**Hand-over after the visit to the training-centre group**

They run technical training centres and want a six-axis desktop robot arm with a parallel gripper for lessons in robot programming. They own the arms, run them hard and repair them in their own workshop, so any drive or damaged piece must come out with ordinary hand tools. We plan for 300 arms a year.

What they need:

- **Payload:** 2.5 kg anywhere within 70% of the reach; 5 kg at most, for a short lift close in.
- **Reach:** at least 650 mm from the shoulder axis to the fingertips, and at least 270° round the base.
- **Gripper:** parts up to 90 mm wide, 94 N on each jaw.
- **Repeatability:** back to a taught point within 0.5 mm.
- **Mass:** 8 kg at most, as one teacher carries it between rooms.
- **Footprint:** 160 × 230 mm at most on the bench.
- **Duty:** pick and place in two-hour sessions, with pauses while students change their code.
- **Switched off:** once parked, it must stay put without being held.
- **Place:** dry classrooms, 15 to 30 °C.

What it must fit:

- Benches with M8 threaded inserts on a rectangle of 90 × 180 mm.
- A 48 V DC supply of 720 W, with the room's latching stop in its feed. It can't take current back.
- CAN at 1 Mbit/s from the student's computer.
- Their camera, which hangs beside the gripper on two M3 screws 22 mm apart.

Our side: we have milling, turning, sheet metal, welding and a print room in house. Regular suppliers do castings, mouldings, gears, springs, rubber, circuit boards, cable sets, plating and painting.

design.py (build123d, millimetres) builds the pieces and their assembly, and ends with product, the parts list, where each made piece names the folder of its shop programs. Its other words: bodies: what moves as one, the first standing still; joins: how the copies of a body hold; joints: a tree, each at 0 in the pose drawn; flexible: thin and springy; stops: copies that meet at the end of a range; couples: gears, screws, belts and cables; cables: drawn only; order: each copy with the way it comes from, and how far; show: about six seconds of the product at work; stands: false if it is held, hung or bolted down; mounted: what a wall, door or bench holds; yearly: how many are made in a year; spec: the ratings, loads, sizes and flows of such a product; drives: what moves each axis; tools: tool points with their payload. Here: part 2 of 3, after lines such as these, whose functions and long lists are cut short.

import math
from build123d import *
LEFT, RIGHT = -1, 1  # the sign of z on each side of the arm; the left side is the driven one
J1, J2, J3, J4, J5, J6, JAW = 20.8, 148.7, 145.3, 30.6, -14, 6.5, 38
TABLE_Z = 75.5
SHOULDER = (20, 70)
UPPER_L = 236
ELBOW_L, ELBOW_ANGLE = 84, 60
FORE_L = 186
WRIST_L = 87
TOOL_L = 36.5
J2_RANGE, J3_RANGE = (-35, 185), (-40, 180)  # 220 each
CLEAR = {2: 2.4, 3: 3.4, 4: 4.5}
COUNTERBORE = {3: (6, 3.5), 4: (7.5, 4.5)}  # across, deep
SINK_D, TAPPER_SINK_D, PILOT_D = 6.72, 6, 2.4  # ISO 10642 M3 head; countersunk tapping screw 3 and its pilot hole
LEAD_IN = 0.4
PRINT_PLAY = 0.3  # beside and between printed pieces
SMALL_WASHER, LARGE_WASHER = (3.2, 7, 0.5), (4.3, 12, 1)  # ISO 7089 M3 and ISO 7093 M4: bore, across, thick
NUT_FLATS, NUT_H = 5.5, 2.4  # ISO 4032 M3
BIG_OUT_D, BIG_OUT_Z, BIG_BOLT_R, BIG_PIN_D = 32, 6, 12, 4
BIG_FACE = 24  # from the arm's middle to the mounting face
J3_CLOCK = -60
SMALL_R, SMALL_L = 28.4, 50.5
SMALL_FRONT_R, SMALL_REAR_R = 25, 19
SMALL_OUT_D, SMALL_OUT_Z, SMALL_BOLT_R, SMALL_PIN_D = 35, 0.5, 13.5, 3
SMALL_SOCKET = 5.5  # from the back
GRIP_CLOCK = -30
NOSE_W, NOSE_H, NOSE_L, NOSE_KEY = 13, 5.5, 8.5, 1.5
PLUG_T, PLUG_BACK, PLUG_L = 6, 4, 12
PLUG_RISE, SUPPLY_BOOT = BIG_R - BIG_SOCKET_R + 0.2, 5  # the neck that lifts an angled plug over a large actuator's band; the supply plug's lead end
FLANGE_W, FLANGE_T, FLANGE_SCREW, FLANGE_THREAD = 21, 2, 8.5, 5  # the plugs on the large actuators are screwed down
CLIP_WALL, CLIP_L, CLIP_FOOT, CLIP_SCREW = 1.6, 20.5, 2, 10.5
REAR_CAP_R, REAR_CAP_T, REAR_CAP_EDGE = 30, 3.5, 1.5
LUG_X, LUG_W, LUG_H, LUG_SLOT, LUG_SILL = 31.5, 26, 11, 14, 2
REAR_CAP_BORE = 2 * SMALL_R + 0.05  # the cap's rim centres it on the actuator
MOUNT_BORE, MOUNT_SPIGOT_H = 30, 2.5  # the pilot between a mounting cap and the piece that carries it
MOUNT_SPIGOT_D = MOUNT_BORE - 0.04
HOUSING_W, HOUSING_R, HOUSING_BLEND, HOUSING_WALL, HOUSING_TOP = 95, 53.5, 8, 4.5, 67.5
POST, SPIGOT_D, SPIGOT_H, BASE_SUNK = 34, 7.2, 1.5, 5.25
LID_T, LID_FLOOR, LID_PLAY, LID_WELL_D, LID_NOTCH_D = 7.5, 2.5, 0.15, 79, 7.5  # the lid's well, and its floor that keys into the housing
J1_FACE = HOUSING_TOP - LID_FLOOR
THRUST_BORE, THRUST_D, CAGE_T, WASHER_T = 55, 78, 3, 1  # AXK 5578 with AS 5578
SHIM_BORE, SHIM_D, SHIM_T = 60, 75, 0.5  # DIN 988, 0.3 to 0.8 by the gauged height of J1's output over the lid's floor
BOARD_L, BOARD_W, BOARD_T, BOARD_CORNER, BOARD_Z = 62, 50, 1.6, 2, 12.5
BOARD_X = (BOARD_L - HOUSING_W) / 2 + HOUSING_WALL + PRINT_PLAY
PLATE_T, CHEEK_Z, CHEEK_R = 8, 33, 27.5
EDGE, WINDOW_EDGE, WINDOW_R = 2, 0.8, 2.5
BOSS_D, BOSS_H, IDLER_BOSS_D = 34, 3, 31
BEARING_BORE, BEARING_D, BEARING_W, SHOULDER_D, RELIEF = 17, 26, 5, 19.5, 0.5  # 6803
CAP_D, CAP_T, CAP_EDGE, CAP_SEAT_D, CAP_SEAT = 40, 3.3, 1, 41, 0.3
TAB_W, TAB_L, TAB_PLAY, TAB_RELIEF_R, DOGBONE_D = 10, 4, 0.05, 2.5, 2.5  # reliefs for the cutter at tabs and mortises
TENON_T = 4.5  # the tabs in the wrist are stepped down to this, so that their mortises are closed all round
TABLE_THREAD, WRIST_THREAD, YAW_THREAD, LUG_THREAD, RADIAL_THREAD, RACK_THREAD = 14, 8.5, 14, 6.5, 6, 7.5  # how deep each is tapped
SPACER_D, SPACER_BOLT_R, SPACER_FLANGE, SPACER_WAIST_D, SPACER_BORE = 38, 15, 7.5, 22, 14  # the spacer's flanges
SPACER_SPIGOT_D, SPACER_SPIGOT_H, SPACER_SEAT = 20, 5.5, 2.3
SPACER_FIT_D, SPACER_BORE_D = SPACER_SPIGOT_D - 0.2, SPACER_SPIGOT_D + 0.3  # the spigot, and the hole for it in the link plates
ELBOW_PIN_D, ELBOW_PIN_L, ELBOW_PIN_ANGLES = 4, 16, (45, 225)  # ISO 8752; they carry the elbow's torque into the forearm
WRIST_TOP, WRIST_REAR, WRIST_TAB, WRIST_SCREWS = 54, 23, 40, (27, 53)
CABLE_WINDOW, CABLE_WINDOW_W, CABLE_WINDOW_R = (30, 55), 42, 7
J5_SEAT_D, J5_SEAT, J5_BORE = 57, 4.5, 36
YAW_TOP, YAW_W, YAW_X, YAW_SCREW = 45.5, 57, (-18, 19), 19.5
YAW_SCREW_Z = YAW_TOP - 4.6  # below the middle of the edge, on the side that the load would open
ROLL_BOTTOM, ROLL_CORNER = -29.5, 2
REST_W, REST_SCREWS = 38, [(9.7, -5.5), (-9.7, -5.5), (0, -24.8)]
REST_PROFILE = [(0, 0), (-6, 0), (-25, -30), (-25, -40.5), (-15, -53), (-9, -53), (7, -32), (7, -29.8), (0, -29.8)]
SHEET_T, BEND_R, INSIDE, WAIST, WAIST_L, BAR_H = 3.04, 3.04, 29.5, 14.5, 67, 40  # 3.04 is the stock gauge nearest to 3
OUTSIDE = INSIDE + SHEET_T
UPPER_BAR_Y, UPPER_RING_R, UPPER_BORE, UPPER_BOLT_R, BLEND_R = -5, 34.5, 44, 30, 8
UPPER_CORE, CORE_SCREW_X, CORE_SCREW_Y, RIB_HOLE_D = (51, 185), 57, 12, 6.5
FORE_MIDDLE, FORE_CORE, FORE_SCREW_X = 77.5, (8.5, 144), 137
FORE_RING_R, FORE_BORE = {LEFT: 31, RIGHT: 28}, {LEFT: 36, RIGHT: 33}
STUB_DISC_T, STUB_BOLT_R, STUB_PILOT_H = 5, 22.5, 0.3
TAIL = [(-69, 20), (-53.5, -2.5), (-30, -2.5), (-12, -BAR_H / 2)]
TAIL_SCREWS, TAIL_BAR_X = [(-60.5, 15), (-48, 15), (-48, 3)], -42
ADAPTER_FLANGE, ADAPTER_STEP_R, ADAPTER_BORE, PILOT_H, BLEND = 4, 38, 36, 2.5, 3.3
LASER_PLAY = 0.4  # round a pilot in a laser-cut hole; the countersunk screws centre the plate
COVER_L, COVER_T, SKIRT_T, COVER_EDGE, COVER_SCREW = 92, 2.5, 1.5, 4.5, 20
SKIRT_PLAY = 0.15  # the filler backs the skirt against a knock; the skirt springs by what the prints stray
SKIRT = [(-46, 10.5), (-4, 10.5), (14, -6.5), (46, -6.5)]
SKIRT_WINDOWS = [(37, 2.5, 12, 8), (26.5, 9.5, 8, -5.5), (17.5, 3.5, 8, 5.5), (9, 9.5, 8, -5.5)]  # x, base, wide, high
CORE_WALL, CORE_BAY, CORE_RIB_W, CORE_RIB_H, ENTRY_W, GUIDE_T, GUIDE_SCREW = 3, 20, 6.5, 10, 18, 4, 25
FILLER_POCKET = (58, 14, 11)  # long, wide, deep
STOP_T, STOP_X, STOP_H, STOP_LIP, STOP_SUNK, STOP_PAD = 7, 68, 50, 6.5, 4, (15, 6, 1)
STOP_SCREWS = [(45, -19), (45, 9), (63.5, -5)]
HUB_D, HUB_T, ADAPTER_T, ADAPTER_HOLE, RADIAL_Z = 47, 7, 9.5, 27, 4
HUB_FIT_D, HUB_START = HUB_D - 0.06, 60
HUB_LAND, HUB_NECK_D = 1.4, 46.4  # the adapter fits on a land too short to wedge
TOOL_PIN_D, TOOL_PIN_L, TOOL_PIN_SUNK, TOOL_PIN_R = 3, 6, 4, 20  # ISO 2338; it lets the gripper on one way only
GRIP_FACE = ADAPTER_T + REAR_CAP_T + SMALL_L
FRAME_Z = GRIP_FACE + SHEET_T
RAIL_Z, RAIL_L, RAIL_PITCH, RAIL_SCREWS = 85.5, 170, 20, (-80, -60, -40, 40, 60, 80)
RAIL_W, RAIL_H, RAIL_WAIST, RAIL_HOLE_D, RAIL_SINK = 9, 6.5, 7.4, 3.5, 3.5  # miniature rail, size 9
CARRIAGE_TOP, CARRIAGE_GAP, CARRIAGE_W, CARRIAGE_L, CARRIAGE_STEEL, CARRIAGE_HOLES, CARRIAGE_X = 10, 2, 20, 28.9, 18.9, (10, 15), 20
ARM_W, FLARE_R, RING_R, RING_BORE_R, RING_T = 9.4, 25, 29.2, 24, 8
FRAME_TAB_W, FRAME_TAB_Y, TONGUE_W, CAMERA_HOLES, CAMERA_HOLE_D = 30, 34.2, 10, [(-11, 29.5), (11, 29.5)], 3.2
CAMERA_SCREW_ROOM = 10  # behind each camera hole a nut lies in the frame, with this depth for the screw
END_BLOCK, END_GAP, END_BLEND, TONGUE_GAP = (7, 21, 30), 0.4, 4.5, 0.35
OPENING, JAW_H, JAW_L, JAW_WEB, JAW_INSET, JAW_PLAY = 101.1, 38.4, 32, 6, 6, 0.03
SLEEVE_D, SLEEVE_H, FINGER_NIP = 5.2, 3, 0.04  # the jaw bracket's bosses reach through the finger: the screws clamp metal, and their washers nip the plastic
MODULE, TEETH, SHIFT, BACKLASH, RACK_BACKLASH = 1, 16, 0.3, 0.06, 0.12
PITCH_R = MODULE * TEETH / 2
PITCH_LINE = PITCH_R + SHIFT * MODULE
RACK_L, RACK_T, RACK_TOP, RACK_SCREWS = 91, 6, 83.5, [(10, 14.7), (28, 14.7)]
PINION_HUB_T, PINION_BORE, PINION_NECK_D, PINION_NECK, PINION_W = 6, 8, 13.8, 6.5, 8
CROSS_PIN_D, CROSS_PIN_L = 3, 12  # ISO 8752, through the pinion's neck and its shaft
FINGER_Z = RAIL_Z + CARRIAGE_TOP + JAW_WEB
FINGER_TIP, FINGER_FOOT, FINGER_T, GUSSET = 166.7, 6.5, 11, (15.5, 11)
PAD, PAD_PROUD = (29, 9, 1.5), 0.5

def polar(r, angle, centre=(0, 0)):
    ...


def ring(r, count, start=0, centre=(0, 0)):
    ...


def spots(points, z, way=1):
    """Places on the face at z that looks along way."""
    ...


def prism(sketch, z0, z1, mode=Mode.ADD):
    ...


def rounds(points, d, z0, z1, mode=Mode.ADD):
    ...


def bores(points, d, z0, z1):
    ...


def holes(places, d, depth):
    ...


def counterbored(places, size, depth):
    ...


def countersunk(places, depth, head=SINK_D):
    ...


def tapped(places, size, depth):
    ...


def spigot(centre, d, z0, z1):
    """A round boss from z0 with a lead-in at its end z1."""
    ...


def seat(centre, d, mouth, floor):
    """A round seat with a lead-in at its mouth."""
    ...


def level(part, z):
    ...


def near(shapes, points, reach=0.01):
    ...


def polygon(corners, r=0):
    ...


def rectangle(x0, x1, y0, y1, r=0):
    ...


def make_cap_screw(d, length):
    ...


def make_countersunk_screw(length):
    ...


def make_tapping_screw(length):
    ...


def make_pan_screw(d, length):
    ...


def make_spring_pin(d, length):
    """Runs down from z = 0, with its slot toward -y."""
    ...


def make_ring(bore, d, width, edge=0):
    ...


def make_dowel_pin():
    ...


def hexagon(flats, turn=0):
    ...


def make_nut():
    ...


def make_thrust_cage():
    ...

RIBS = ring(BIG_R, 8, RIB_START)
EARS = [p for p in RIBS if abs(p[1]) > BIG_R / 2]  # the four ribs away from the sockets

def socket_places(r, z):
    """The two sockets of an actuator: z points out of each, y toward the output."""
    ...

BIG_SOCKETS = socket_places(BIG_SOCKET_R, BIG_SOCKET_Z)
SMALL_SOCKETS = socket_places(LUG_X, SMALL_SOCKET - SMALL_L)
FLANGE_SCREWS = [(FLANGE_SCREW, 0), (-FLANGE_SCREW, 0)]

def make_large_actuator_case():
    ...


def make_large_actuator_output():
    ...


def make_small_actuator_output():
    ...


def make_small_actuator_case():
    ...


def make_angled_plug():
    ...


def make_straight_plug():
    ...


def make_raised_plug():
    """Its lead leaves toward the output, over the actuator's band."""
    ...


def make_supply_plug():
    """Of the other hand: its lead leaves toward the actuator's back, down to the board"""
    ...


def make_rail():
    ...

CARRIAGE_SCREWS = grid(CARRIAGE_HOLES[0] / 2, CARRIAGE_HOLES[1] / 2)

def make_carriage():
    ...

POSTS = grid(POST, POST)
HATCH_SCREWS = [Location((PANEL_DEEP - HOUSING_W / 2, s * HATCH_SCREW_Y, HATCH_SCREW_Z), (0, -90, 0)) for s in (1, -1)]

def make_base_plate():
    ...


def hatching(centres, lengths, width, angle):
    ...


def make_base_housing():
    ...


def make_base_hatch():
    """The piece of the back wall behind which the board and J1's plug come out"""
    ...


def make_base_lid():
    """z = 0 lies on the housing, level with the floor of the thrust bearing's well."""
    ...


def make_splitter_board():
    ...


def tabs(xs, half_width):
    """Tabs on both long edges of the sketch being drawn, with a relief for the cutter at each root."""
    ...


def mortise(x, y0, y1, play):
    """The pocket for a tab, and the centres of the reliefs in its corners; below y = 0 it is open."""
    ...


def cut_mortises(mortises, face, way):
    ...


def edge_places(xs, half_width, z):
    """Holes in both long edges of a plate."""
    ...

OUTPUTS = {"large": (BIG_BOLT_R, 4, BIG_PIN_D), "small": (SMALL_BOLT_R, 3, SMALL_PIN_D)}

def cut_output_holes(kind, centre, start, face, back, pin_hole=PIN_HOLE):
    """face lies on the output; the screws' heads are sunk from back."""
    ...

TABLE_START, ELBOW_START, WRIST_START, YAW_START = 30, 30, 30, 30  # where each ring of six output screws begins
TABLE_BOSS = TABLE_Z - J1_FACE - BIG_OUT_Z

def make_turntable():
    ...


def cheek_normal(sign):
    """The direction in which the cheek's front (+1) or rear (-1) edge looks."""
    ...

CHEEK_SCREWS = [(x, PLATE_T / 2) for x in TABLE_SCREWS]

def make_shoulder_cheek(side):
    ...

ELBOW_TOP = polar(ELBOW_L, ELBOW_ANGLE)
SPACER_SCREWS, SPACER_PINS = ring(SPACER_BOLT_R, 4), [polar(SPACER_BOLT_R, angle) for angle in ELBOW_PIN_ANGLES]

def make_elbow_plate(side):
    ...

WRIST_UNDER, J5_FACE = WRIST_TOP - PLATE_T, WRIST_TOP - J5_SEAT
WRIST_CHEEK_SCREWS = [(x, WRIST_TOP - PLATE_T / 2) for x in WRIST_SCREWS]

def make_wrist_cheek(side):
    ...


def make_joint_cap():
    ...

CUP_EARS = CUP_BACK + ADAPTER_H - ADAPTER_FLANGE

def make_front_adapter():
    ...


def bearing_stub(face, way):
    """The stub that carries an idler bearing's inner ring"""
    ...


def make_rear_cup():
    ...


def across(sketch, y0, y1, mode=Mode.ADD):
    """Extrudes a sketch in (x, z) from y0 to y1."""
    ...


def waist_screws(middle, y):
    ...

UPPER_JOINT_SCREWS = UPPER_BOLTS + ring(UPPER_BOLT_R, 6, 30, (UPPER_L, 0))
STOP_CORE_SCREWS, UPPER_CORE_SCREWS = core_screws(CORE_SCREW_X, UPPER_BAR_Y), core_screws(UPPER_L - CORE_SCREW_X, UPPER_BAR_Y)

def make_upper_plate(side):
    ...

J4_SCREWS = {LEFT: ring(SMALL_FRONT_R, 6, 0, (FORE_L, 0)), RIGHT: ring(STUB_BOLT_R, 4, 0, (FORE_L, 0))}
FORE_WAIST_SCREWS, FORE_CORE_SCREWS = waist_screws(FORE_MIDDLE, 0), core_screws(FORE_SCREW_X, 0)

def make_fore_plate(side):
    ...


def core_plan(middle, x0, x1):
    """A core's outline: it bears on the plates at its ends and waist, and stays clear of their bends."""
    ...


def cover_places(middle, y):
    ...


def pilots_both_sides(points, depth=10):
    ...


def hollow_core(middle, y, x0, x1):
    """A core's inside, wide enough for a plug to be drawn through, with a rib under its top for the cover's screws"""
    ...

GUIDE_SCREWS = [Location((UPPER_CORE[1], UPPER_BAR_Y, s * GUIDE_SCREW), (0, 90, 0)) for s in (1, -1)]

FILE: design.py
def make_upper_core():
    x0, x1 = UPPER_CORE
    with BuildPart() as core:
        across(core_plan(UPPER_L / 2, x0, x1), UPPER_BAR_Y - BAR_H / 2, UPPER_BAR_Y + BAR_H / 2)
        hollow_core(UPPER_L / 2, UPPER_BAR_Y, x0 + CORE_WALL, x1)
        window = rectangle(x0, x0 + CORE_WALL, -CORE_BAY, CORE_BAY)  # J2's plug comes out into it
        across(window, -CORE_SCREW_Y, UPPER_BAR_Y + BAR_H / 2 - CORE_RIB_H, Mode.SUBTRACT)
        across(window - rectangle(x0, x1, -CORE_RIB_W / 2, CORE_RIB_W / 2), 0, ENTRY_W / 2, Mode.SUBTRACT)
        pilots_both_sides(UPPER_CORE_SCREWS + STOP_CORE_SCREWS)
        for side in (LEFT, RIGHT):
            holes(spots(STOP_SCREWS[2:], side * INSIDE, side), 4, 1.5)
        holes(cover_places(UPPER_L / 2, UPPER_BAR_Y + BAR_H / 2), PILOT_D, BAR_H)
        holes(GUIDE_SCREWS, PILOT_D, 9)
    return core.part


def make_fore_core():
    x0, x1 = FORE_CORE
    with BuildPart() as core:
        across(core_plan(FORE_MIDDLE, x0, x1), -BAR_H / 2, BAR_H / 2)
        bores([(0, 0)], SPACER_D + 0.6, -INSIDE, INSIDE)
        hollow_core(FORE_MIDDLE, 0, x0, x1 - CORE_WALL)
        across(rectangle(x1 - CORE_WALL, x1, -CORE_BAY, CORE_BAY), -ENTRY_W / 2, ENTRY_W / 2, Mode.SUBTRACT)  # J4's plug comes out into it
        prism(rectangle(0, 44, -BAR_H / 2, 0), -ENTRY_W / 2, ENTRY_W / 2, Mode.SUBTRACT)  # the lead enters from below
        pilots_both_sides(FORE_CORE_SCREWS)
        holes(cover_places(FORE_MIDDLE, BAR_H / 2), PILOT_D, BAR_H)
    return core.part


def make_cable_guide():
    """The U-shaped end plate of the upper arm's core, which leads the cable out toward J3"""
    half = BAR_H / 2
    with BuildPart() as guide:
        prism(rectangle(0.3 - INSIDE, INSIDE - 0.3, 2 - half, half), 0, GUIDE_T)
        prism(rectangle(-20, 20, -9, half + 15, 12), 0, GUIDE_T, Mode.SUBTRACT)
        countersunk(spots([(GUIDE_SCREW, 0), (-GUIDE_SCREW, 0)], GUIDE_T), GUIDE_T, TAPPER_SINK_D)
    return guide.part


def make_tail_bar():
    with BuildPart() as bar:
        with BuildSketch(Plane.XY.offset(-INSIDE)) as section:
            Polygon(TAIL[0], TAIL[1], (TAIL_BAR_X, TAIL[1][1]), (TAIL_BAR_X, TAIL[0][1]), align=None)
            fillet(section.vertices(), 4)
        extrude(amount=2 * INSIDE, dir=(0, 0, 1))
        pilots_both_sides(TAIL_SCREWS)
    return bar.part


def pocket_plan(side):
    """The hollow outside a plate's waist, as far as filler and cover fill it."""
    half, floor = COVER_L / 2, WAIST + SHEET_T
    low = WAIST_L / 2 - SHEET_T * math.tan(math.radians(22.5)) - 0.4
    corners = [(-half, OUTSIDE), (-half, floor + half - low), (-low, floor), (low, floor), (half, floor + half - low), (half, OUTSIDE)]
    with BuildSketch() as plan:
        with BuildLine():
            Polyline(*[(x, side * z) for x, z in corners], close=True)
        make_face()
        fillet(near(plan.vertices(), [(-low, side * floor), (low, side * floor)]), BEND_R + 1)
    return plan.sketch


def cover_section(inset=0):
    """Across the link, as (y, z): the cover's outside, or its inside."""
    top, side, edge = BAR_H / 2 + (0 if inset else COVER_T), OUTSIDE - inset, COVER_EDGE - inset
    half = [(-BAR_H / 2, side), (top - edge, side), (top, side - edge)]
    return Plane.YZ * polygon(half + [(y, -z) for y, z in reversed(half)])


def skirt_outline(play=0):
    with BuildSketch() as skirt:
        with BuildLine():
            Polyline(*[(x, y - play) for x, y in SKIRT], (COVER_L / 2, BAR_H), (-COVER_L / 2, BAR_H), close=True)
        make_face()
        fillet(near(skirt.vertices(), SKIRT[1:3], 0.5), 5)
    return skirt.sketch


def make_link_cover():
    with BuildPart() as cover:
        across(pocket_plan(LEFT), -BAR_H / 2, BAR_H)
        across(pocket_plan(RIGHT), -BAR_H / 2, BAR_H)
        across(rectangle(2 - WAIST_L / 2, WAIST_L / 2 - 2, -WAIST - 6, WAIST + 6), 0, BAR_H)
        extrude(cover_section(), COVER_L, both=True, mode=Mode.INTERSECT)
        extrude(cover_section(SKIRT_T), COVER_L, both=True, mode=Mode.SUBTRACT)
        prism(skirt_outline(), -BAR_H, BAR_H, Mode.INTERSECT)
        for x, base, wide, high in SKIRT_WINDOWS:
            prism(polygon([(x - wide / 2, base), (x + wide / 2, base), (x, base + high)], 0.6), -BAR_H, BAR_H, Mode.SUBTRACT)
        countersunk(cover_places(0, BAR_H / 2 + COVER_T), COVER_T, TAPPER_SINK_D)
    return cover.part


def side_filler(side, relief):
    outer, half, floor, (long, wide, deep) = side * OUTSIDE, BAR_H / 2, WAIST + SHEET_T, FILLER_POCKET
    gable = [(-wide / 2, 0), (wide / 2, 0), (wide / 2, deep - wide / 2), (0, deep), (-wide / 2, deep - wide / 2)]
    with BuildPart() as filler:
        across(pocket_plan(side), -half, half)
        extrude(Plane.YZ * polygon([(-half, outer), (COVER_EDGE - half, outer), (-half, outer - side * COVER_EDGE)]), COVER_L, both=True, mode=Mode.SUBTRACT)
        inside, edge = outer - side * (SKIRT_T + SKIRT_PLAY), COVER_EDGE - SKIRT_T
        prism(skirt_outline(PRINT_PLAY), outer, inside, Mode.SUBTRACT)  # the cover's skirt lies in here
        extrude(Plane.YZ * polygon([(half, inside), (half - edge, inside), (half, inside - side * edge)]), COVER_L, both=True, mode=Mode.SUBTRACT)
        for end in (1, -1):  # no feather edge under the skirt
            prism(skirt_outline(PRINT_PLAY) & rectangle(end * (COVER_L / 2 - 2.5), end * COVER_L, -half, half), 0, outer, Mode.SUBTRACT)
        prism(relief, outer, outer + side * 0.5)
        for middle in (half / 2, -half / 2):  # gabled, to print without supports
            extrude(Plane.YZ * polygon([(middle + y, side * (floor + z)) for y, z in gable]), long / 2, both=True, mode=Mode.SUBTRACT)
        holes(spots(waist_screws(0, 0), side * floor, -side), PILOT_D, 10)
    return filler.part


def make_upper_filler(side):
    return side_filler(side, hatching([(-22 + 5.5 * k, -3.5) for k in range(-3, 4)], [2.8, *[12] * 5, 2.8], 2.8, 55))


def make_fore_filler(side):
    return side_filler(side, hatching([(-20, -2.5)], [49], 13, 0))


def stop_face(sign):
    """A stop block's face, as the direction of its normal: it meets the cheek's front (+1) or rear (-1) edge at that end of J2's range."""
    return cheek_normal(sign) - J2_RANGE[sign < 0]


STOP_REACH = CHEEK_R + STOP_PAD[2]


def stop_outline():
    (a, b), (c, d) = (polar(1, stop_face(sign)) for sign in (1, -1))
    low, high, det = UPPER_BAR_Y - STOP_H / 2, UPPER_BAR_Y + STOP_H / 2, a * d - b * c
    apex = (STOP_REACH * (d - b) / det, STOP_REACH * (a - c) / det)
    with BuildSketch() as outline:
        Polygon(apex, ((STOP_REACH - b * low) / a, low), (STOP_X, low), (STOP_X, high), ((STOP_REACH - d * high) / c, high), align=None)
        fillet(near(outline.vertices(), [apex]), 4)
    return outline.sketch


def stop_groove():
    return rectangle(20, STOP_X + 10, UPPER_BAR_Y - BAR_H / 2 - 0.1, UPPER_BAR_Y + BAR_H / 2 + 0.1)


def make_stop_block(side):
    face, outer = side * OUTSIDE, side * (OUTSIDE + STOP_T)
    with BuildPart() as block:
        prism(stop_outline(), face - side * STOP_LIP, outer)
        prism(stop_groove(), face - side * STOP_LIP, face, Mode.SUBTRACT)
        bores(STOP_SCREWS + STOP_CORE_SCREWS, CLEAR[3], face, outer)
        bores(STOP_SCREWS + STOP_CORE_SCREWS, COUNTERBORE[3][0], outer - side * STOP_SUNK, outer)
    return block.part


def stop_pad_outline():
    return rectangle(-STOP_PAD[0] / 2, STOP_PAD[0] / 2, -STOP_PAD[1] / 2, STOP_PAD[1] / 2, 1)


def make_stop_pad():
    with BuildPart() as pad:
        prism(stop_pad_outline(), 0, STOP_PAD[2])
    return pad.part


def make_elbow_spacer():
    with BuildPart() as spacer:
        rounds([(0, 0)], SPACER_WAIST_D, -INSIDE, INSIDE)
        for side in (LEFT, RIGHT):
            flange = side * (INSIDE - SPACER_FLANGE), side * INSIDE
            rounds([(0, 0)], SPACER_D, *flange)
            spigot((0, 0), SPACER_FIT_D, side * INSIDE, side * (INSIDE + SPACER_SPIGOT_H))
            bores(SPACER_SCREWS, 3, *flange)
            bores(SPACER_PINS, ELBOW_PIN_D, *flange)
        Hole(SPACER_BORE / 2)
    return spacer.part


# ---------------------------------------------------------------- wrist

REAR_SCREWS = ring(SMALL_REAR_R, 4, 45)
LUG_SCREWS = [place * Pos(s * CLIP_SCREW, 0, 0) for place in socket_places(LUG_X, SMALL_SOCKET) for s in (1, -1)]


def rear_cap_outline():
    with BuildSketch() as outline:
        Circle(REAR_CAP_R)
        RectangleRounded(2 * LUG_X, LUG_W, 2)
        fillet([v for v in outline.vertices() if abs(abs(v.Y) - LUG_W / 2) + abs(math.hypot(v.X, v.Y) - REAR_CAP_R) < 1e-3], BLEND)
    return outline.sketch


def lug_outlines():
    """The two lugs at the sockets, before the slot parts each into two posts."""
    with BuildSketch() as posts:
        add(rear_cap_outline())
        Rectangle(4 * LUG_X, LUG_W, mode=Mode.INTERSECT)
        Circle(REAR_CAP_BORE / 2, mode=Mode.SUBTRACT)
    return posts.sketch


def lug_slot():
    return rectangle(-LUG_X - 6, LUG_X + 6, -LUG_SLOT / 2, LUG_SLOT / 2)


def cap_body():
    """Lies with z = 0 on a small actuator's back."""
    with BuildPart() as cap:
        prism(rear_cap_outline(), -REAR_CAP_T, LUG_SILL)
        chamfer(level(cap.part, -REAR_CAP_T).edges(), REAR_CAP_EDGE)
        prism(lug_outlines(), LUG_SILL, LUG_H)
        prism(lug_slot(), LUG_SILL, LUG_H, Mode.SUBTRACT)  # the socket's window is open toward the front
        seat((0, 0), REAR_CAP_BORE, LUG_H, 0)
        holes(LUG_SCREWS, 2, LUG_THREAD)
    return cap.part


def make_rear_cap():
    """J5's, whose back is in view."""
    with BuildPart() as cap:
        add(cap_body())
        countersunk(spots(REAR_SCREWS, -REAR_CAP_T, -1), REAR_CAP_T)
    return cap.part


def make_mounting_cap():
    """On J4, J6 and the gripper's drive, which are held by their backs."""
    with BuildPart() as cap:
        add(cap_body())
        seat((0, 0), MOUNT_BORE, -REAR_CAP_T, 0)
        bores(REAR_SCREWS, CLEAR[3], -REAR_CAP_T, 0)
    return cap.part


def make_plug_clip():
    inner, front = NOSE_W / 2 + 0.2, CLIP_L - SMALL_SOCKET
    with BuildPart() as clip:
        prism(rectangle(-inner - CLIP_WALL, inner + CLIP_WALL, -PLUG_BACK - 0.2 - CLIP_WALL, front, 1), 0, PLUG_T + CLIP_WALL)
        prism(rectangle(-LUG_W / 2 - 0.5, LUG_W / 2 + 0.5, -PLUG_BACK, PLUG_BACK, 2.5), 0, CLIP_FOOT)
        prism(rectangle(-inner, inner, -PLUG_BACK - 0.2, front), 0, PLUG_T, Mode.SUBTRACT)
        bores([(CLIP_SCREW, 0), (-CLIP_SCREW, 0)], CLEAR[2], 0, CLIP_FOOT)
    return clip.part


STUB_SCREWS, STUB_PILOT_D = ring(STUB_BOLT_R, 4), FORE_BORE[RIGHT] - 2 * LASER_PLAY


def make_wrist_stub():
    """Lies with z = 0 on J4's mounting cap and carries the idler bearing"""
    with BuildPart() as stub:
        rounds([(0, 0)], 2 * REAR_CAP_R, 0, STUB_DISC_T)
        rounds([(0, 0)], STUB_PILOT_D, STUB_DISC_T, STUB_DISC_T + STUB_PILOT_H)
        bearing_stub(STUB_DISC_T, 1)
        spigot((0, 0), MOUNT_SPIGOT_D, 0, -MOUNT_SPIGOT_H)
        bores(STUB_SCREWS, 3, 0, STUB_DISC_T)
        countersunk(spots(REAR_SCREWS, STUB_DISC_T + 1), STUB_DISC_T + 1, SINK_D + 2)  # the countersinks run on through the pilot's rim
    return stub.part


def wrist_plate_outline():
    with BuildSketch() as outline:
        Circle(CHEEK_Z)
        Rectangle(WRIST_L - WRIST_REAR, 2 * CHEEK_Z, align=(Align.MAX, Align.CENTER))
        tabs([WRIST_TAB - WRIST_L], CHEEK_Z)
    return outline.sketch


def cable_window():
    return rectangle(CABLE_WINDOW[0] - WRIST_L, CABLE_WINDOW[1] - WRIST_L, -CABLE_WINDOW_W / 2, CABLE_WINDOW_W / 2, CABLE_WINDOW_R)


WRIST_EDGE = edge_places([x - WRIST_L for x in WRIST_SCREWS], CHEEK_Z, WRIST_TOP - PLATE_T / 2)
FRONT_SCREWS = ring(SMALL_FRONT_R, 6)


def make_wrist_plate():
    with BuildPart() as plate:
        prism(wrist_plate_outline(), WRIST_UNDER, WRIST_TOP)
        prism(cable_window(), WRIST_UNDER, WRIST_TOP, Mode.SUBTRACT)
        chamfer([e for z in (WRIST_TOP, WRIST_UNDER) for e in level(plate.part, z).inner_wires()[0].edges()], WINDOW_EDGE)
        for s in (1, -1):
            prism(rectangle(-WRIST_L, -CHEEK_Z, s * CHEEK_Z, s * (CHEEK_Z + TAB_L)), WRIST_UNDER + TENON_T, WRIST_TOP, Mode.SUBTRACT)
        seat((0, 0), J5_SEAT_D, WRIST_TOP, J5_FACE)
        bores([(0, 0)], J5_BORE, WRIST_UNDER, J5_FACE)
        countersunk(spots(FRONT_SCREWS, WRIST_UNDER, -1), PLATE_T)
        tapped(WRIST_EDGE, 3, WRIST_THREAD)
    return plate.part


def yaw_outline():
    with BuildSketch() as outline:
        with Locations((YAW_X[0], 0)):
            Rectangle(YAW_X[1] - YAW_X[0], YAW_W, align=(Align.MIN, Align.CENTER))
            Rectangle(TAB_L, TAB_W, align=(Align.MAX, Align.CENTER))
        chamfer(near(outline.vertices(), [(YAW_X[1], s * YAW_W / 2) for s in (1, -1)]), 1)
        with Locations(*[(YAW_X[0], s * (TAB_W / 2 + TAB_RELIEF_R)) for s in (1, -1)]):
            Circle(TAB_RELIEF_R, mode=Mode.SUBTRACT)
    return outline.sketch


YAW_UNDER, J5_OUT = YAW_TOP - PLATE_T, J5_FACE - SMALL_OUT_Z
YAW_EDGE = [Location((YAW_X[0], s * YAW_SCREW, YAW_SCREW_Z), (0, -90, 0)) for s in (1, -1)]


def make_yaw_bracket():
    with BuildPart() as bracket:
        prism(yaw_outline(), YAW_UNDER, YAW_TOP)
        prism(rectangle(YAW_X[0] - TAB_L, YAW_X[0], -TAB_W, TAB_W), YAW_UNDER + TENON_T, YAW_TOP, Mode.SUBTRACT)
        spigot((0, 0), BOSS_D, YAW_TOP, J5_OUT)
        cut_output_holes("small", (0, 0), YAW_START, J5_OUT, YAW_UNDER)
        tapped(YAW_EDGE, 4, YAW_THREAD)
    return bracket.part


def roll_outline():
    with BuildSketch() as outline:
        add(rectangle(-YAW_W / 2, YAW_W / 2, ROLL_BOTTOM, YAW_TOP))
        chamfer(outline.vertices().group_by(Axis.Y)[0], ROLL_CORNER)
    return outline.sketch


ROLL_SCREWS = [(s * YAW_SCREW, YAW_SCREW_Z) for s in (1, -1)]


def roll_mortises():
    return [mortise(0, YAW_UNDER, YAW_UNDER + TENON_T, TAB_PLAY)]


def make_roll_plate():
    """z = 0 is the face that carries J6."""
    with BuildPart() as plate:
        prism(roll_outline(), -PLATE_T, 0)
        spigot((0, 0), MOUNT_SPIGOT_D, 0, MOUNT_SPIGOT_H)
        cut_mortises(roll_mortises(), 0, -1)
        counterbored(spots(ROLL_SCREWS, -PLATE_T, -1), 4, PLATE_T)
        countersunk(spots(REAR_SCREWS, -PLATE_T, -1), PLATE_T)
        bores(REST_SCREWS, 3, -PLATE_T, MOUNT_SPIGOT_H)
    return plate.part


REST_GRIP, REST_RECESS = 3, (28, 9, 0.8)


def make_parking_rest():
    """z = 0 lies on the roll plate's back."""
    with BuildPart() as rest:
        extrude(Plane.ZY * polygon(REST_PROFILE), REST_W / 2, both=True)
        fillet(rest.edges().filter_by(Axis.X).filter_by(lambda e: e.center().Z < -1), 3)
        heel, toe = (Vector(0, y, z) for z, y in REST_PROFILE[3:5])
        sole = Plane((heel + toe) / 2, x_dir=(1, 0, 0), z_dir=(toe - heel).cross(Vector(1, 0, 0)))
        with Locations(sole):  # the recess in its sole
            Box(*REST_RECESS[:2], 2 * REST_RECESS[2], mode=Mode.SUBTRACT)
        bores(REST_SCREWS, CLEAR[3], -REST_GRIP, 0)
        bores(REST_SCREWS, 6.2, -30, -REST_GRIP)
    return rest.part


# ---------------------------------------------------------------- gripper

RADIAL_ANGLES = (30, 150, 270)
TOOL_PIN, TOOL_PIN_HOLE = polar(TOOL_PIN_R, HUB_START), TOOL_PIN_D + 0.1
HUB_LAND_Z = HUB_T - HUB_LAND


def radial_places(r):
    return [Rot(0, 0, angle) * Location((r, 0, RADIAL_Z), (0, 90, 0)) for angle in RADIAL_ANGLES]


def make_tool_hub():
    with BuildPart() as hub:
        rounds([(0, 0)], HUB_NECK_D, 0, HUB_LAND_Z)
        spigot((0, 0), HUB_FIT_D, HUB_LAND_Z, HUB_T)
        holes(spots([TOOL_PIN], HUB_T), TOOL_PIN_D, TOOL_PIN_SUNK)
        cut_output_holes("small", (0, 0), HUB_START, 0, HUB_T, HUB_T)
        tapped(radial_places(HUB_D / 2), 3, RADIAL_THREAD)
    return hub.part


ADAPTER_SCREWS = ring(SMALL_REAR_R, 4, 45 + GRIP_CLOCK)


def make_gripper_adapter():
    with BuildPart() as adapter:
        rounds([(0, 0)], 2 * SMALL_R, 0, ADAPTER_T)
        spigot((0, 0), MOUNT_SPIGOT_D, ADAPTER_T, ADAPTER_T + MOUNT_SPIGOT_H)
        seat((0, 0), HUB_D, 0, HUB_T)
        bores([TOOL_PIN], TOOL_PIN_HOLE, HUB_T, ADAPTER_T)
        Hole(ADAPTER_HOLE / 2)
        countersunk(spots(ADAPTER_SCREWS, HUB_T, -1), ADAPTER_T - HUB_T)
        countersunk(radial_places(SMALL_R), 7)
    return adapter.part

def frame_outline():
    with BuildSketch() as outline:
        Circle(RING_R)
        Rectangle(RAIL_L, ARM_W)
        fillet([v for v in outline.vertices() if abs(abs(v.Y) - ARM_W / 2) < 1e-3 and abs(v.X) < RING_R], FLARE_R)
        RectangleRounded(FRAME_TAB_W, 2 * FRAME_TAB_Y, 2.5)
    return outline.sketch


GRIP_SCREWS = ring(SMALL_FRONT_R, 6, GRIP_CLOCK)
RAIL_POINTS = [(x, 0) for x in RAIL_SCREWS]
BACK_PLATE_BORE = 36


def make_back_plate():
    with BuildPart() as plate:
        prism(frame_outline(), 0, SHEET_T)
        Hole(BACK_PLATE_BORE / 2)
        countersunk(spots(GRIP_SCREWS, SHEET_T), SHEET_T)
        bores(CAMERA_HOLES, CAMERA_HOLE_D, 0, SHEET_T)
        bores(RAIL_POINTS, 3, 0, SHEET_T)
    return plate.part


def make_rail_frame():
    (wide, high, deep), end = END_BLOCK, RAIL_L / 2 + END_GAP
    with BuildPart() as frame:
        prism(frame_outline(), FRAME_Z, FRAME_Z + RING_T)
        with BuildSketch(Plane.XY.offset(FRAME_Z)):
            Rectangle(2 * end + wide, high)
            with Locations(*[(0, s * (ARM_W / 2 + high)) for s in (1, -1)]):
                RectangleRounded(2 * end, 2 * high, END_BLEND, mode=Mode.SUBTRACT)
            Rectangle(4 * end, ARM_W + 2 * END_BLEND, mode=Mode.INTERSECT)
        extrude(amount=RAIL_Z - FRAME_Z)
        bores([(0, 0)], 2 * RING_BORE_R, FRAME_Z, RAIL_Z)
        for s in (1, -1):
            prism(rectangle(-FRAME_TAB_W / 2, FRAME_TAB_W / 2, s * (RING_BORE_R + 0.2), s * FRAME_TAB_Y, 2.5), FRAME_Z, RACK_TOP)
            prism(rectangle(-TONGUE_W / 2, TONGUE_W / 2, s * (JAW_H / 2 + TONGUE_GAP), s * (RING_BORE_R + 3)), FRAME_Z, RACK_TOP)  # keeps the rack in mesh
            prism(rectangle(s * end, s * (RAIL_L / 2 + wide), -high / 2, high / 2, 1), GRIP_FACE, GRIP_FACE + deep)
        for hole in CAMERA_HOLES:
            prism(Pos(*hole) * hexagon(NUT_FLATS + PRINT_PLAY, 90), FRAME_Z, FRAME_Z + NUT_H + 0.2, Mode.SUBTRACT)
        bores(CAMERA_HOLES, CLEAR[3], FRAME_Z, FRAME_Z + CAMERA_SCREW_ROOM)
        bores(RAIL_POINTS, CLEAR[3], FRAME_Z, RAIL_Z)
    return frame.part


PINION_L = PINION_NECK + PINION_W
SHAFT_D, SHAFT_END = PINION_BORE - 0.03, PINION_HUB_T + PINION_L - 0.5
# The shaft's greased tip runs in the rail's middle hole, which centres the rail, and so both racks, on the pinion
SHAFT_TIP_D, SHAFT_TIP_END = RAIL_HOLE_D - 0.1, RAIL_Z + RAIL_H - RAIL_SINK - 0.2 - GRIP_FACE - SMALL_OUT_Z


def cross_hole(r, foot=0):
    """The cross pin's line, r from the axis; foot: where the pinion stands."""
    return Location((r, 0, foot + PINION_NECK / 2), (0, 90, 0))


def make_pinion_hub():
    with BuildPart() as hub:
        rounds([(0, 0)], SMALL_OUT_D, 0, PINION_HUB_T)
        spigot((0, 0), SHAFT_D, PINION_HUB_T, SHAFT_END)
        spigot((0, 0), SHAFT_TIP_D, SHAFT_END, SHAFT_TIP_END)
        holes([cross_hole(PINION_BORE, PINION_HUB_T)], CROSS_PIN_D, 2 * PINION_BORE)
        cut_output_holes("small", (0, 0), 0, 0, PINION_HUB_T, PINION_HUB_T)
    return hub.part


def pinion_outline():
    pressure = math.radians(20)
    base, tip, root = PITCH_R * math.cos(pressure), PITCH_LINE + MODULE, PITCH_LINE - 1.25 * MODULE
    thick = MODULE * (math.pi / 2 + 2 * SHIFT * math.tan(pressure)) - BACKLASH

    def half_angle(r):
        slope = math.acos(base / max(r, base))
        return math.degrees(thick / 2 / PITCH_R + math.tan(pressure) - pressure - math.tan(slope) + slope)

    with BuildSketch() as outline:
        with BuildLine():
            for k in range(TEETH):
                up, down = ([polar(r, 360 / TEETH * k + s * half_angle(r)) for r in (root, base, (base + tip) / 2, tip)] for s in (-1, 1))
                for flank in (up, down):
                    Line(*flank[:2])
                    ThreePointArc(*flank[1:])
                RadiusArc(up[-1], down[-1], -tip)
                RadiusArc(down[0], polar(root, 360 / TEETH * (k + 1) - half_angle(root)), -root)
        make_face()
    return outline.sketch


def make_pinion():
    with BuildPart() as pinion:
        rounds([(0, 0)], PINION_NECK_D, 0, PINION_NECK)
        prism(pinion_outline(), PINION_NECK, PINION_L)
        seat((0, 0), PINION_BORE, 0, PINION_L)
        holes([cross_hole(PINION_NECK_D)], CROSS_PIN_D, 2 * PINION_NECK_D)
    return pinion.part


RACK_PITCH = math.pi * MODULE


def rack_blank():
    return rectangle(JAW_L - RACK_L, JAW_L, PITCH_LINE - MODULE, JAW_H / 2)


def make_rack():
    """In its jaw's coordinates, with z = 0 on its back; a gap lies at x = 0."""
    slope, root, tip = math.tan(math.radians(20)), PITCH_LINE + 1.25 * MODULE, PITCH_LINE - MODULE
    half = (RACK_PITCH / 2 + RACK_BACKLASH) / 2
    with BuildPart() as rack:
        prism(rack_blank(), 0, RACK_T)
        with BuildSketch():
            with Locations(*[(k * RACK_PITCH, 0) for k in range(-19, 11)]):
                Polygon(*[(s * (half + (PITCH_LINE - y) * slope), y) for s, y in ((1, tip), (1, root), (-1, root), (-1, tip))], align=None)
        extrude(amount=RACK_T, mode=Mode.SUBTRACT)
        countersunk(spots(RACK_SCREWS, 0, -1), RACK_T)
    return rack.part


FINGER_SCREWS = [(CARRIAGE_X + x, y) for x, y in CARRIAGE_SCREWS]
JAW_SEAT, JAW_SHORT_LEG, JAW_FLANK = RAIL_Z + CARRIAGE_TOP, RAIL_Z + CARRIAGE_GAP, CARRIAGE_W / 2 + JAW_PLAY
SLEEVE_TOP = FINGER_Z + SLEEVE_H


def jaw_outline():
    return rectangle(JAW_INSET, JAW_L, -JAW_H / 2, JAW_H / 2)


def jaw_groove(low=-JAW_FLANK):
    return rectangle(JAW_INSET - 8, JAW_L + 8, low, JAW_FLANK)


def make_jaw_bracket():
    with BuildPart() as bracket:
        prism(jaw_outline(), RACK_TOP, FINGER_Z)
        prism(jaw_groove(), RACK_TOP, JAW_SEAT, Mode.SUBTRACT)
        prism(jaw_groove(-JAW_H), RACK_TOP, JAW_SHORT_LEG, Mode.SUBTRACT)  # the other jaw's rack passes here
        chamfer(bracket.edges().filter_by(Axis.X).filter_by(lambda e: abs(e.center().Y) < JAW_FLANK + 0.01 and e.center().Z < JAW_SEAT - 1), LEAD_IN)
        rounds(FINGER_SCREWS, SLEEVE_D, FINGER_Z, SLEEVE_TOP)
        bores(FINGER_SCREWS, CLEAR[3], RACK_TOP, SLEEVE_TOP)
        tapped(spots(RACK_SCREWS, RACK_TOP, -1), 3, RACK_THREAD)
    return bracket.part


FINGER_ROOT = FINGER_Z + FINGER_FOOT
FINGER_LEAN = math.degrees(math.atan(PAD_PROUD / (FINGER_TIP - FINGER_Z)))  # on its sole, so that the tips shut in the plane of the pads
FINGER_PLACE = Pos(0, 0, FINGER_TIP) * Rot(0, -FINGER_LEAN, 0) * Pos(0, 0, -FINGER_TIP)
PAD_PLACES = [Plane((PAD[2], 0, z), x_dir=along, z_dir=(-1, 0, 0)).location for z, along in ((112, (0, 1, 0)), (135.5, (0, 0, 1)))]


def pad_outline(play=0):
    return hatching([(0, 0)], [PAD[0] + 2 * play], PAD[1] + 2 * play, 0)


def make_finger():
    """x = 0 is its gripping face; its sole, screw holes and the pads' pockets are square to the jaw."""
    half, back, foot, sole, jaw = JAW_H / 2, FINGER_T, JAW_L - PAD_PROUD, FINGER_Z - 1, FINGER_PLACE.inverse()
    plan = [(0, sole), (foot, sole), (foot, FINGER_ROOT), (back + GUSSET[0], FINGER_ROOT), (back, FINGER_ROOT + GUSSET[1]),
            (back, FINGER_TIP - FINGER_T), (0.8, FINGER_TIP), (0, FINGER_TIP)]
    wedge = [(half, sole), (half, FINGER_ROOT), (1, FINGER_TIP)]
    ribs = hatching([(5, 128), (1.5, 131), (0, 136), (-1, 141), (-1.5, 146.5), (-6, 126.5)], [12, 22, 21, 15, 10, 7], 2.2, -45)
    with BuildPart() as finger:
        across(polygon(plan), -half, half)
        fillet(finger.edges().filter_by(Axis.Y).filter_by(lambda e: abs(e.center().X - back) < 0.01), 6)
        extrude(Plane.YZ * polygon(wedge + [(-y, z) for y, z in reversed(wedge)]), JAW_L, dir=(1, 0, 0), mode=Mode.INTERSECT)
        prism(rectangle(back, JAW_L, -11.5, 11.5), FINGER_ROOT, FINGER_TIP, Mode.SUBTRACT)
        extrude(Plane.YZ.offset(back - 0.5) * ribs, 1.3, dir=(1, 0, 0))
        split(bisect_by=Plane(jaw * Pos(0, 0, FINGER_Z)))
        holes([jaw * place for place in spots(FINGER_SCREWS, FINGER_ROOT)], SLEEVE_D + PRINT_PLAY, FINGER_FOOT + 1)
        holes([jaw * place for place in spots(FINGER_SCREWS, SLEEVE_TOP + FINGER_NIP, -1)], SMALL_WASHER[1] + 0.4, GUSSET[1])
        for place in PAD_PLACES:
            extrude(jaw * place * pad_outline(0.15), PAD[2] + 1, dir=(-1, 0, 0), mode=Mode.SUBTRACT)
    return finger.part


def make_grip_pad():
    with BuildPart() as pad:
        prism(pad_outline(), 0, PAD[2])
    return pad.part


# ---------------------------------------------------------------- where the links stand

FLIP, SIDEWAYS = Rot(180, 0, 0), Rot(90, 0, 0)
base = Rot(0, 0, 180)
table = base * Pos(0, 0, TABLE_Z) * Rot(0, 0, J1)
cheeks = table * SIDEWAYS
shoulder = cheeks * Pos(*SHOULDER)
upper = shoulder * Rot(0, 0, J2)
elbow = upper * Pos(UPPER_L, 0) * Rot(0, 0, -J3)
fore = elbow * Pos(*ELBOW_TOP)
wrist = fore * Pos(FORE_L, 0) * Rot(0, 0, -J4)
deck = wrist * Rot(-90, 0, 0) * Pos(WRIST_L, 0)
yaw = deck * Rot(0, 0, J5)
roll = yaw * Plane.YZ.location * Pos(0, 0, YAW_X[0])
tool = yaw * Plane.YZ.location * Pos(0, 0, TOOL_L) * Rot(0, 0, J6)
jaws = [tool * Rot(0, 0, turn) * Pos(JAW, 0) for turn in (0, 180)]
GRIP_ANGLE = -math.degrees(JAW / PITCH_R)
pinion_hub = tool * Pos(0, 0, GRIP_FACE + SMALL_OUT_Z) * Rot(0, 0, GRIP_ANGLE)
upper_bar, fore_bar = upper * Pos(UPPER_L / 2, UPPER_BAR_Y), fore * Pos(FORE_MIDDLE, 0)
guide = upper * Plane((UPPER_CORE[1], UPPER_BAR_Y, 0), x_dir=(0, 0, -1), z_dir=(1, 0, 0)).location

# The actuators' cases, J1 to J3 and J4 to the gripper, and their outputs
large_cases = [base * Pos(0, 0, J1_FACE), upper * Pos(0, 0, -BIG_FACE) * FLIP, upper * Location((UPPER_L, 0, -BIG_FACE), (0, 0, J3_CLOCK)) * FLIP]
large_outputs = [table * Location((0, 0, J1_FACE - TABLE_Z), (0, 0, TABLE_START)), shoulder * Pos(0, 0, -BIG_FACE) * FLIP,
                 elbow * Location((0, 0, -BIG_FACE), (0, 0, ELBOW_START)) * FLIP]
small_cases = [fore * Pos(FORE_L, 0, -INSIDE) * FLIP, deck * Pos(0, 0, J5_FACE) * FLIP, roll * Pos(0, 0, REAR_CAP_T + SMALL_L), tool * Location((0, 0, GRIP_FACE), (0, 0, GRIP_CLOCK))]
small_outputs = [wrist * Location((0, 0, -INSIDE), (0, 0, WRIST_START)) * FLIP, yaw * Location((0, 0, J5_FACE), (0, 0, YAW_START)) * FLIP,
                 tool * Location((0, 0, -SMALL_OUT_Z), (0, 0, HUB_START)), pinion_hub * Pos(0, 0, -SMALL_OUT_Z)]
rear_caps = [case * Pos(0, 0, -SMALL_L) for case in small_cases]
stub = rear_caps[0] * Pos(0, 0, -REAR_CAP_T) * FLIP
idlers = [frame * Pos(0, 0, CHEEK_Z - BOSS_H) for frame in (shoulder, elbow, wrist)]
# Plugs on the small actuators: each one's way in, then its way on. J4's first lies inside the forearm and has no clip; the gripper's second socket takes the CAN terminator
inner_plug = small_cases[0] * SMALL_SOCKETS[1]
clips = [case * SMALL_SOCKETS[k] for case, sockets in zip(small_cases, ((0,), (1, 0), (0, 1), (1, 0))) for k in sockets]
# Plugs on the large actuators, likewise: the supply plug, two straight ones and three raised ones
large_plugs = [case * BIG_SOCKETS[k] for case in large_cases for k in (1, 0)]
straight_plugs, raised_heads = large_plugs[1:3], [plug * Pos(0, 0, PLUG_RISE) for plug in large_plugs[3:]]
stop_pads = [upper * Rot(0, 0, stop_face(sign)) * Plane((STOP_REACH, -sign * 28, side * (OUTSIDE + STOP_T / 2)), x_dir=(0, 1, 0), z_dir=(-1, 0, 0)).location
             for side in (LEFT, RIGHT) for sign in (1, -1)]
cross_pin = pinion_hub * cross_hole(CROSS_PIN_L / 2, PINION_HUB_T)
SIDES = (LEFT, RIGHT)


def on(frame, places, sunk=0):
    return [frame * place * Pos(0, 0, -sunk) for place in places]


def both(frame, points, z, sunk=0, way=1):
    """The same screws on the left, then on the right."""
    return [place for side in SIDES for place in on(frame, spots(points, side * z, side * way), sunk)]


def output_screws(output, kind, grip):
    return on(output, spots(ring(OUTPUTS[kind][0], 6), (BIG_OUT_Z if kind == "large" else SMALL_OUT_Z) + grip))


M3_SUNK, M4_SUNK, CHEEK_OUT = COUNTERBORE[3][1], COUNTERBORE[4][1], CHEEK_Z + PLATE_T
HUB_GRIP = BOSS_H + PLATE_T - CAP_SEAT
elbow_pins = [fore * Rot(0, 0, angle) * place for side in SIDES for angle in ELBOW_PIN_ANGLES for place in spots([(SPACER_BOLT_R, 0)], side * (CHEEK_OUT - CAP_SEAT - 1), side)]

if __name__ == "__main__":
    m2x6, m3x6, m3x8, m3x12, m3x25 = (make_cap_screw(*size) for size in ((2, 6), (3, 6), (3, 8), (3, 12), (3, 25)))
    m4x16, m4x70 = make_cap_screw(4, 16), make_cap_screw(4, 70)
    sunk6, sunk8, sunk10, sunk12, sunk16 = (make_countersunk_screw(length) for length in (6, 8, 10, 12, 16))
    tapper, pan_head, elbow_pin = make_tapping_screw(12), make_pan_screw(2.9, 13), make_spring_pin(ELBOW_PIN_D, ELBOW_PIN_L)
    large_case, large_output, small_case, small_output = make_large_actuator_case(), make_large_actuator_output(), make_small_actuator_case(), make_small_actuator_output()
    inner_ring, outer_ring, washer = make_ring(BEARING_BORE, 19.9, BEARING_W, 0.3), make_ring(20.1, BEARING_D, BEARING_W, 0.3), make_ring(THRUST_BORE, THRUST_D, WASHER_T)
    small_washer, large_washer, nut = make_ring(*SMALL_WASHER), make_ring(*LARGE_WASHER), make_nut()
    angled_plug, straight_plug, raised_plug = make_angled_plug(), make_straight_plug(), make_raised_plug()
    clip, mounting_cap, joint_cap = make_plug_clip(), make_mounting_cap(), make_joint_cap()
    front_adapter, rear_cup, cover, stop_pad = make_front_adapter(), make_rear_cup(), make_link_cover(), make_stop_pad()
    carriage, rack, bracket, finger, grip_pad = make_carriage(), make_rack(), make_jaw_bracket(), make_finger(), make_grip_pad()
    thrust = base * Pos(0, 0, HOUSING_TOP + SHIM_T)
    assembly = Compound(children=[
        base * make_base_plate(),  # Base plate-1
        base * make_base_housing(),  # Base housing-1
        base * make_base_hatch(),  # Base hatch-1
        base * Pos(0, 0, HOUSING_TOP) * make_base_lid(),  # Base lid-1
        base * Pos(BOARD_X, 0, BOARD_Z) * make_splitter_board(),  # Splitter board-1
        thrust * Pos(0, 0, -SHIM_T) * make_ring(SHIM_BORE, SHIM_D, SHIM_T),  # Thrust shim-1
        *[thrust * Pos(0, 0, z) * washer for z in (0, WASHER_T + CAGE_T)],  # Thrust washer
        thrust * Pos(0, 0, WASHER_T) * make_thrust_cage(),  # Thrust cage-1
        *[place * large_case for place in large_cases],  # Large actuator case
        *[place * large_output for place in large_outputs],  # Large actuator output
        *[place * small_case for place in small_cases],  # Small actuator case
        *[place * small_output for place in small_outputs],  # Small actuator output
        *[place * inner_ring for place in idlers],  # Idler inner ring
        *[place * outer_ring for place in idlers],  # Idler outer ring
        large_plugs[0] * make_supply_plug(),  # Supply plug-1
        *[place * straight_plug for place in straight_plugs],  # Straight plug
        *[place * raised_plug for place in large_plugs[3:]],  # Raised plug
        *[place * angled_plug for place in [inner_plug, *clips[:-1]]],  # Angled plug
        clips[-1] * angled_plug,  # Terminator plug-1
        *[place * clip for place in clips],  # Plug clip
        table * make_turntable(),  # Turntable-1
        cheeks * make_shoulder_cheek(LEFT),  # Shoulder cheek left-1
        cheeks * make_shoulder_cheek(RIGHT),  # Shoulder cheek right-1
        *[place * front_adapter for place in large_cases[1:]],  # Front adapter
        *[place * rear_cup for place in large_cases[1:]],  # Rear cup
        upper * make_upper_plate(LEFT),  # Upper arm plate left-1
        upper * make_upper_plate(RIGHT),  # Upper arm plate right-1
        upper * make_upper_core(),  # Upper arm core-1
        guide * make_cable_guide(),  # Cable guide-1
        upper_bar * make_upper_filler(LEFT),  # Upper arm filler left-1
        upper_bar * make_upper_filler(RIGHT),  # Upper arm filler right-1
        *[bar * cover for bar in (upper_bar, fore_bar)],  # Link cover
        upper * make_stop_block(LEFT),  # Stop block left-1
        upper * make_stop_block(RIGHT),  # Stop block right-1
        *[place * stop_pad for place in stop_pads],  # Stop pad
        elbow * Rot(0, 0, ELBOW_ANGLE) * make_elbow_plate(LEFT),  # Elbow plate left-1
        elbow * Rot(0, 0, ELBOW_ANGLE) * make_elbow_plate(RIGHT),  # Elbow plate right-1
        fore * make_elbow_spacer(),  # Elbow spacer-1
        fore * make_fore_plate(LEFT),  # Forearm plate left-1
        fore * make_fore_plate(RIGHT),  # Forearm plate right-1
        fore * make_fore_core(),  # Forearm core-1
        fore * make_tail_bar(),  # Tail bar-1
        fore_bar * make_fore_filler(LEFT),  # Forearm filler left-1
        fore_bar * make_fore_filler(RIGHT),  # Forearm filler right-1
        rear_caps[1] * make_rear_cap(),  # Rear cap-1
        *[rear_caps[k] * mounting_cap for k in (0, 2, 3)],  # Mounting cap
        stub * make_wrist_stub(),  # Wrist stub-1
        wrist * make_wrist_cheek(LEFT),  # Wrist cheek left-1
        wrist * make_wrist_cheek(RIGHT),  # Wrist cheek right-1
        deck * make_wrist_plate(),  # Wrist plate-1
        yaw * make_yaw_bracket(),  # Yaw bracket-1
        roll * make_roll_plate(),  # Roll plate-1
        roll * Pos(0, 0, -PLATE_T) * make_parking_rest(),  # Parking rest-1
        *[place * joint_cap for frame in (shoulder, elbow, fore, wrist) for place in both(frame, [(0, 0)], CHEEK_OUT, CAP_SEAT)],  # Joint cap
        tool * make_tool_hub(),  # Tool hub-1
        tool * make_gripper_adapter(),  # Gripper adapter-1
        tool * Pos(0, 0, GRIP_FACE) * make_back_plate(),  # Gripper back plate-1
        tool * make_rail_frame(),  # Rail frame-1
        tool * Pos(0, 0, RAIL_Z) * make_rail(),  # Rail-1
        pinion_hub * make_pinion_hub(),  # Pinion hub-1
        pinion_hub * Pos(0, 0, PINION_HUB_T) * make_pinion(),  # Pinion-1
        *[jaw * Pos(CARRIAGE_X, 0, RAIL_Z) * carriage for jaw in jaws],  # Carriage
        *[jaw * Pos(0, 0, RACK_TOP - RACK_T) * rack for jaw in jaws],  # Rack
        *[jaw * bracket for jaw in jaws],  # Jaw bracket
        *[jaw * FINGER_PLACE * finger for jaw in jaws],  # Finger
        *[jaw * place * grip_pad for jaw in jaws for place in PAD_PLACES],  # Grip pad
        *[place * large_washer for place in on(base, spots(POSTS, BASE_SUNK, -1))],  # Base washer
        *[place * m4x70 for place in on(base, spots(POSTS, BASE_SUNK - LARGE_WASHER[2], -1))],  # Base screw
        *[place * tapper for place in on(base, HATCH_SCREWS)],  # Hatch screw
        *[place * sunk8 for place in on(large_cases[0], spots(RIBS, LID_FLOOR))],  # Lid screw
        *[place * m4x16 for output, grip in zip(large_outputs, (TABLE_BOSS + PLATE_T, HUB_GRIP, HUB_GRIP)) for place in output_screws(output, "large", grip - M4_SUNK)],  # Large output screw
        *[place * m4x16 for place in both(cheeks, CHEEK_SCREWS, CHEEK_OUT, M4_SUNK)],  # Cheek screw
        *[place * m3x8 for case in large_cases[1:] for place in on(case, spots(EARS, ADAPTER_FLANGE))],  # Adapter screw
        *[place * m3x25 for case in large_cases[1:] for place in on(case, spots(EARS, CUP_EARS, -1))],  # Cup screw
        *[place * sunk8 for place in both(upper, UPPER_JOINT_SCREWS, OUTSIDE)],  # Upper arm screw
        *[place * tapper for frame, points in ((upper, UPPER_CORE_SCREWS), (fore, FORE_CORE_SCREWS)) for place in both(frame, points, OUTSIDE)],  # Core screw
        *[place * tapper for bar in (upper_bar, fore_bar) for place in both(bar, waist_screws(0, 0), WAIST, way=-1)],  # Filler screw
        *[place * tapper for bar in (upper_bar, fore_bar) for place in on(bar, cover_places(0, BAR_H / 2 + COVER_T))],  # Cover screw
        *[place * tapper for place in on(upper, GUIDE_SCREWS, -GUIDE_T)],  # Guide screw
        *[place * tapper for place in both(fore, TAIL_SCREWS, OUTSIDE)],  # Tail screw
        *[place * m3x6 for place in both(upper, STOP_SCREWS, OUTSIDE + STOP_T, STOP_SUNK)],  # Stop screw
        *[place * pan_head for place in both(upper, STOP_CORE_SCREWS, OUTSIDE + STOP_T, STOP_SUNK)],  # Stop core screw
        *[place * m3x12 for place in both(fore, SPACER_SCREWS, CHEEK_OUT - CAP_SEAT, M3_SUNK)],  # Elbow screw
        *[place * sunk8 for place in on(fore, spots(J4_SCREWS[LEFT], -OUTSIDE, LEFT))],  # Forearm screw
        *[place * sunk6 for place in on(fore, spots(J4_SCREWS[RIGHT], OUTSIDE, RIGHT))],  # Idler side screw
        *[place * sunk12 for place in on(stub, spots(REAR_SCREWS, STUB_DISC_T))],  # Stub screw
        *[place * m3x12 for output, grip in zip(small_outputs, (HUB_GRIP, J5_OUT - YAW_UNDER)) for place in output_screws(output, "small", grip - M3_SUNK)],  # Wrist output screw
        *[place * m3x8 for output, grip in zip(small_outputs[2:], (HUB_T, PINION_HUB_T)) for place in output_screws(output, "small", grip - M3_SUNK)],  # Hub screw
        *[place * m3x12 for place in both(wrist, WRIST_CHEEK_SCREWS, CHEEK_OUT, M3_SUNK)],  # Wrist cheek screw
        *[place * sunk8 for place in on(deck, spots(FRONT_SCREWS, WRIST_UNDER, -1))],  # Wrist plate screw
        *[place * sunk8 for place in on(rear_caps[1], spots(REAR_SCREWS, -REAR_CAP_T, -1))],  # Rear cap screw
        *[place * m4x16 for place in on(roll, spots(ROLL_SCREWS, -PLATE_T, -1), M4_SUNK)],  # Bracket screw
        *[place * sunk16 for place in on(roll, spots(REAR_SCREWS, -PLATE_T, -1))],  # Roll screw
        *[place * m3x8 for place in on(roll, spots(REST_SCREWS, -PLATE_T - REST_GRIP, -1))],  # Rest screw
        *[place * m2x6 for plug in clips for place in on(plug, spots([(CLIP_SCREW, 0), (-CLIP_SCREW, 0)], CLIP_FOOT))],  # Clip screw
        *[place * m2x6 for plug in large_plugs for place in on(plug, spots(FLANGE_SCREWS, FLANGE_T))],  # Plug screw
        *[place * sunk10 for place in on(tool, spots(ADAPTER_SCREWS, HUB_T, -1))],  # Gripper screw
        *[place * sunk10 for place in on(tool, radial_places(SMALL_R))],  # Radial screw
        *[place * sunk8 for place in on(tool, spots(GRIP_SCREWS, FRAME_Z))],  # Back plate screw
        *[place * m3x25 for place in on(tool, spots(RAIL_POINTS, RAIL_Z + RAIL_H), RAIL_SINK)],  # Rail screw
        *[place * small_washer for jaw in jaws for place in on(jaw, spots(FINGER_SCREWS, SLEEVE_TOP))],  # Finger washer
        *[place * m3x12 for jaw in jaws for place in on(jaw, spots(FINGER_SCREWS, SLEEVE_TOP + SMALL_WASHER[2]))],  # Finger screw
        *[place * sunk12 for jaw in jaws for place in on(jaw, spots(RACK_SCREWS, RACK_TOP - RACK_T, -1))],  # Rack screw
        *[place * Rot(0, 0, 90) * nut for place in on(tool, spots(CAMERA_HOLES, FRAME_Z))],  # Camera nut
        tool * Pos(*TOOL_PIN, HUB_T - TOOL_PIN_SUNK) * make_dowel_pin(),  # Tool pin-1
        *[place * elbow_pin for place in elbow_pins],  # Elbow pin
        cross_pin * make_spring_pin(CROSS_PIN_D, CROSS_PIN_L),  # Cross pin-1
    ])


# ---------------------------------------------------------------- the product

def at(frame, x=0, y=0, z=0):
    return [round(v, 4) for v in (frame * Pos(x, y, z)).position]


def way(frame, x=0, y=0, z=0):
    return [round(v, 6) for v in ((frame * Pos(x, y, z)).position - frame.position).normalized()]


def n(name, first=1, last=None):
    """The copies of a piece from first to last."""
    return [f"{name}-{k}" for k in range(first, (last or first) + 1)]


def put(copies, frame, direction, travel=40, **more):
    return {"put": copies, "from": way(frame, *direction), "travel": travel, **more}


def group(name, *steps):
    return {"group": name, "steps": list(steps)}
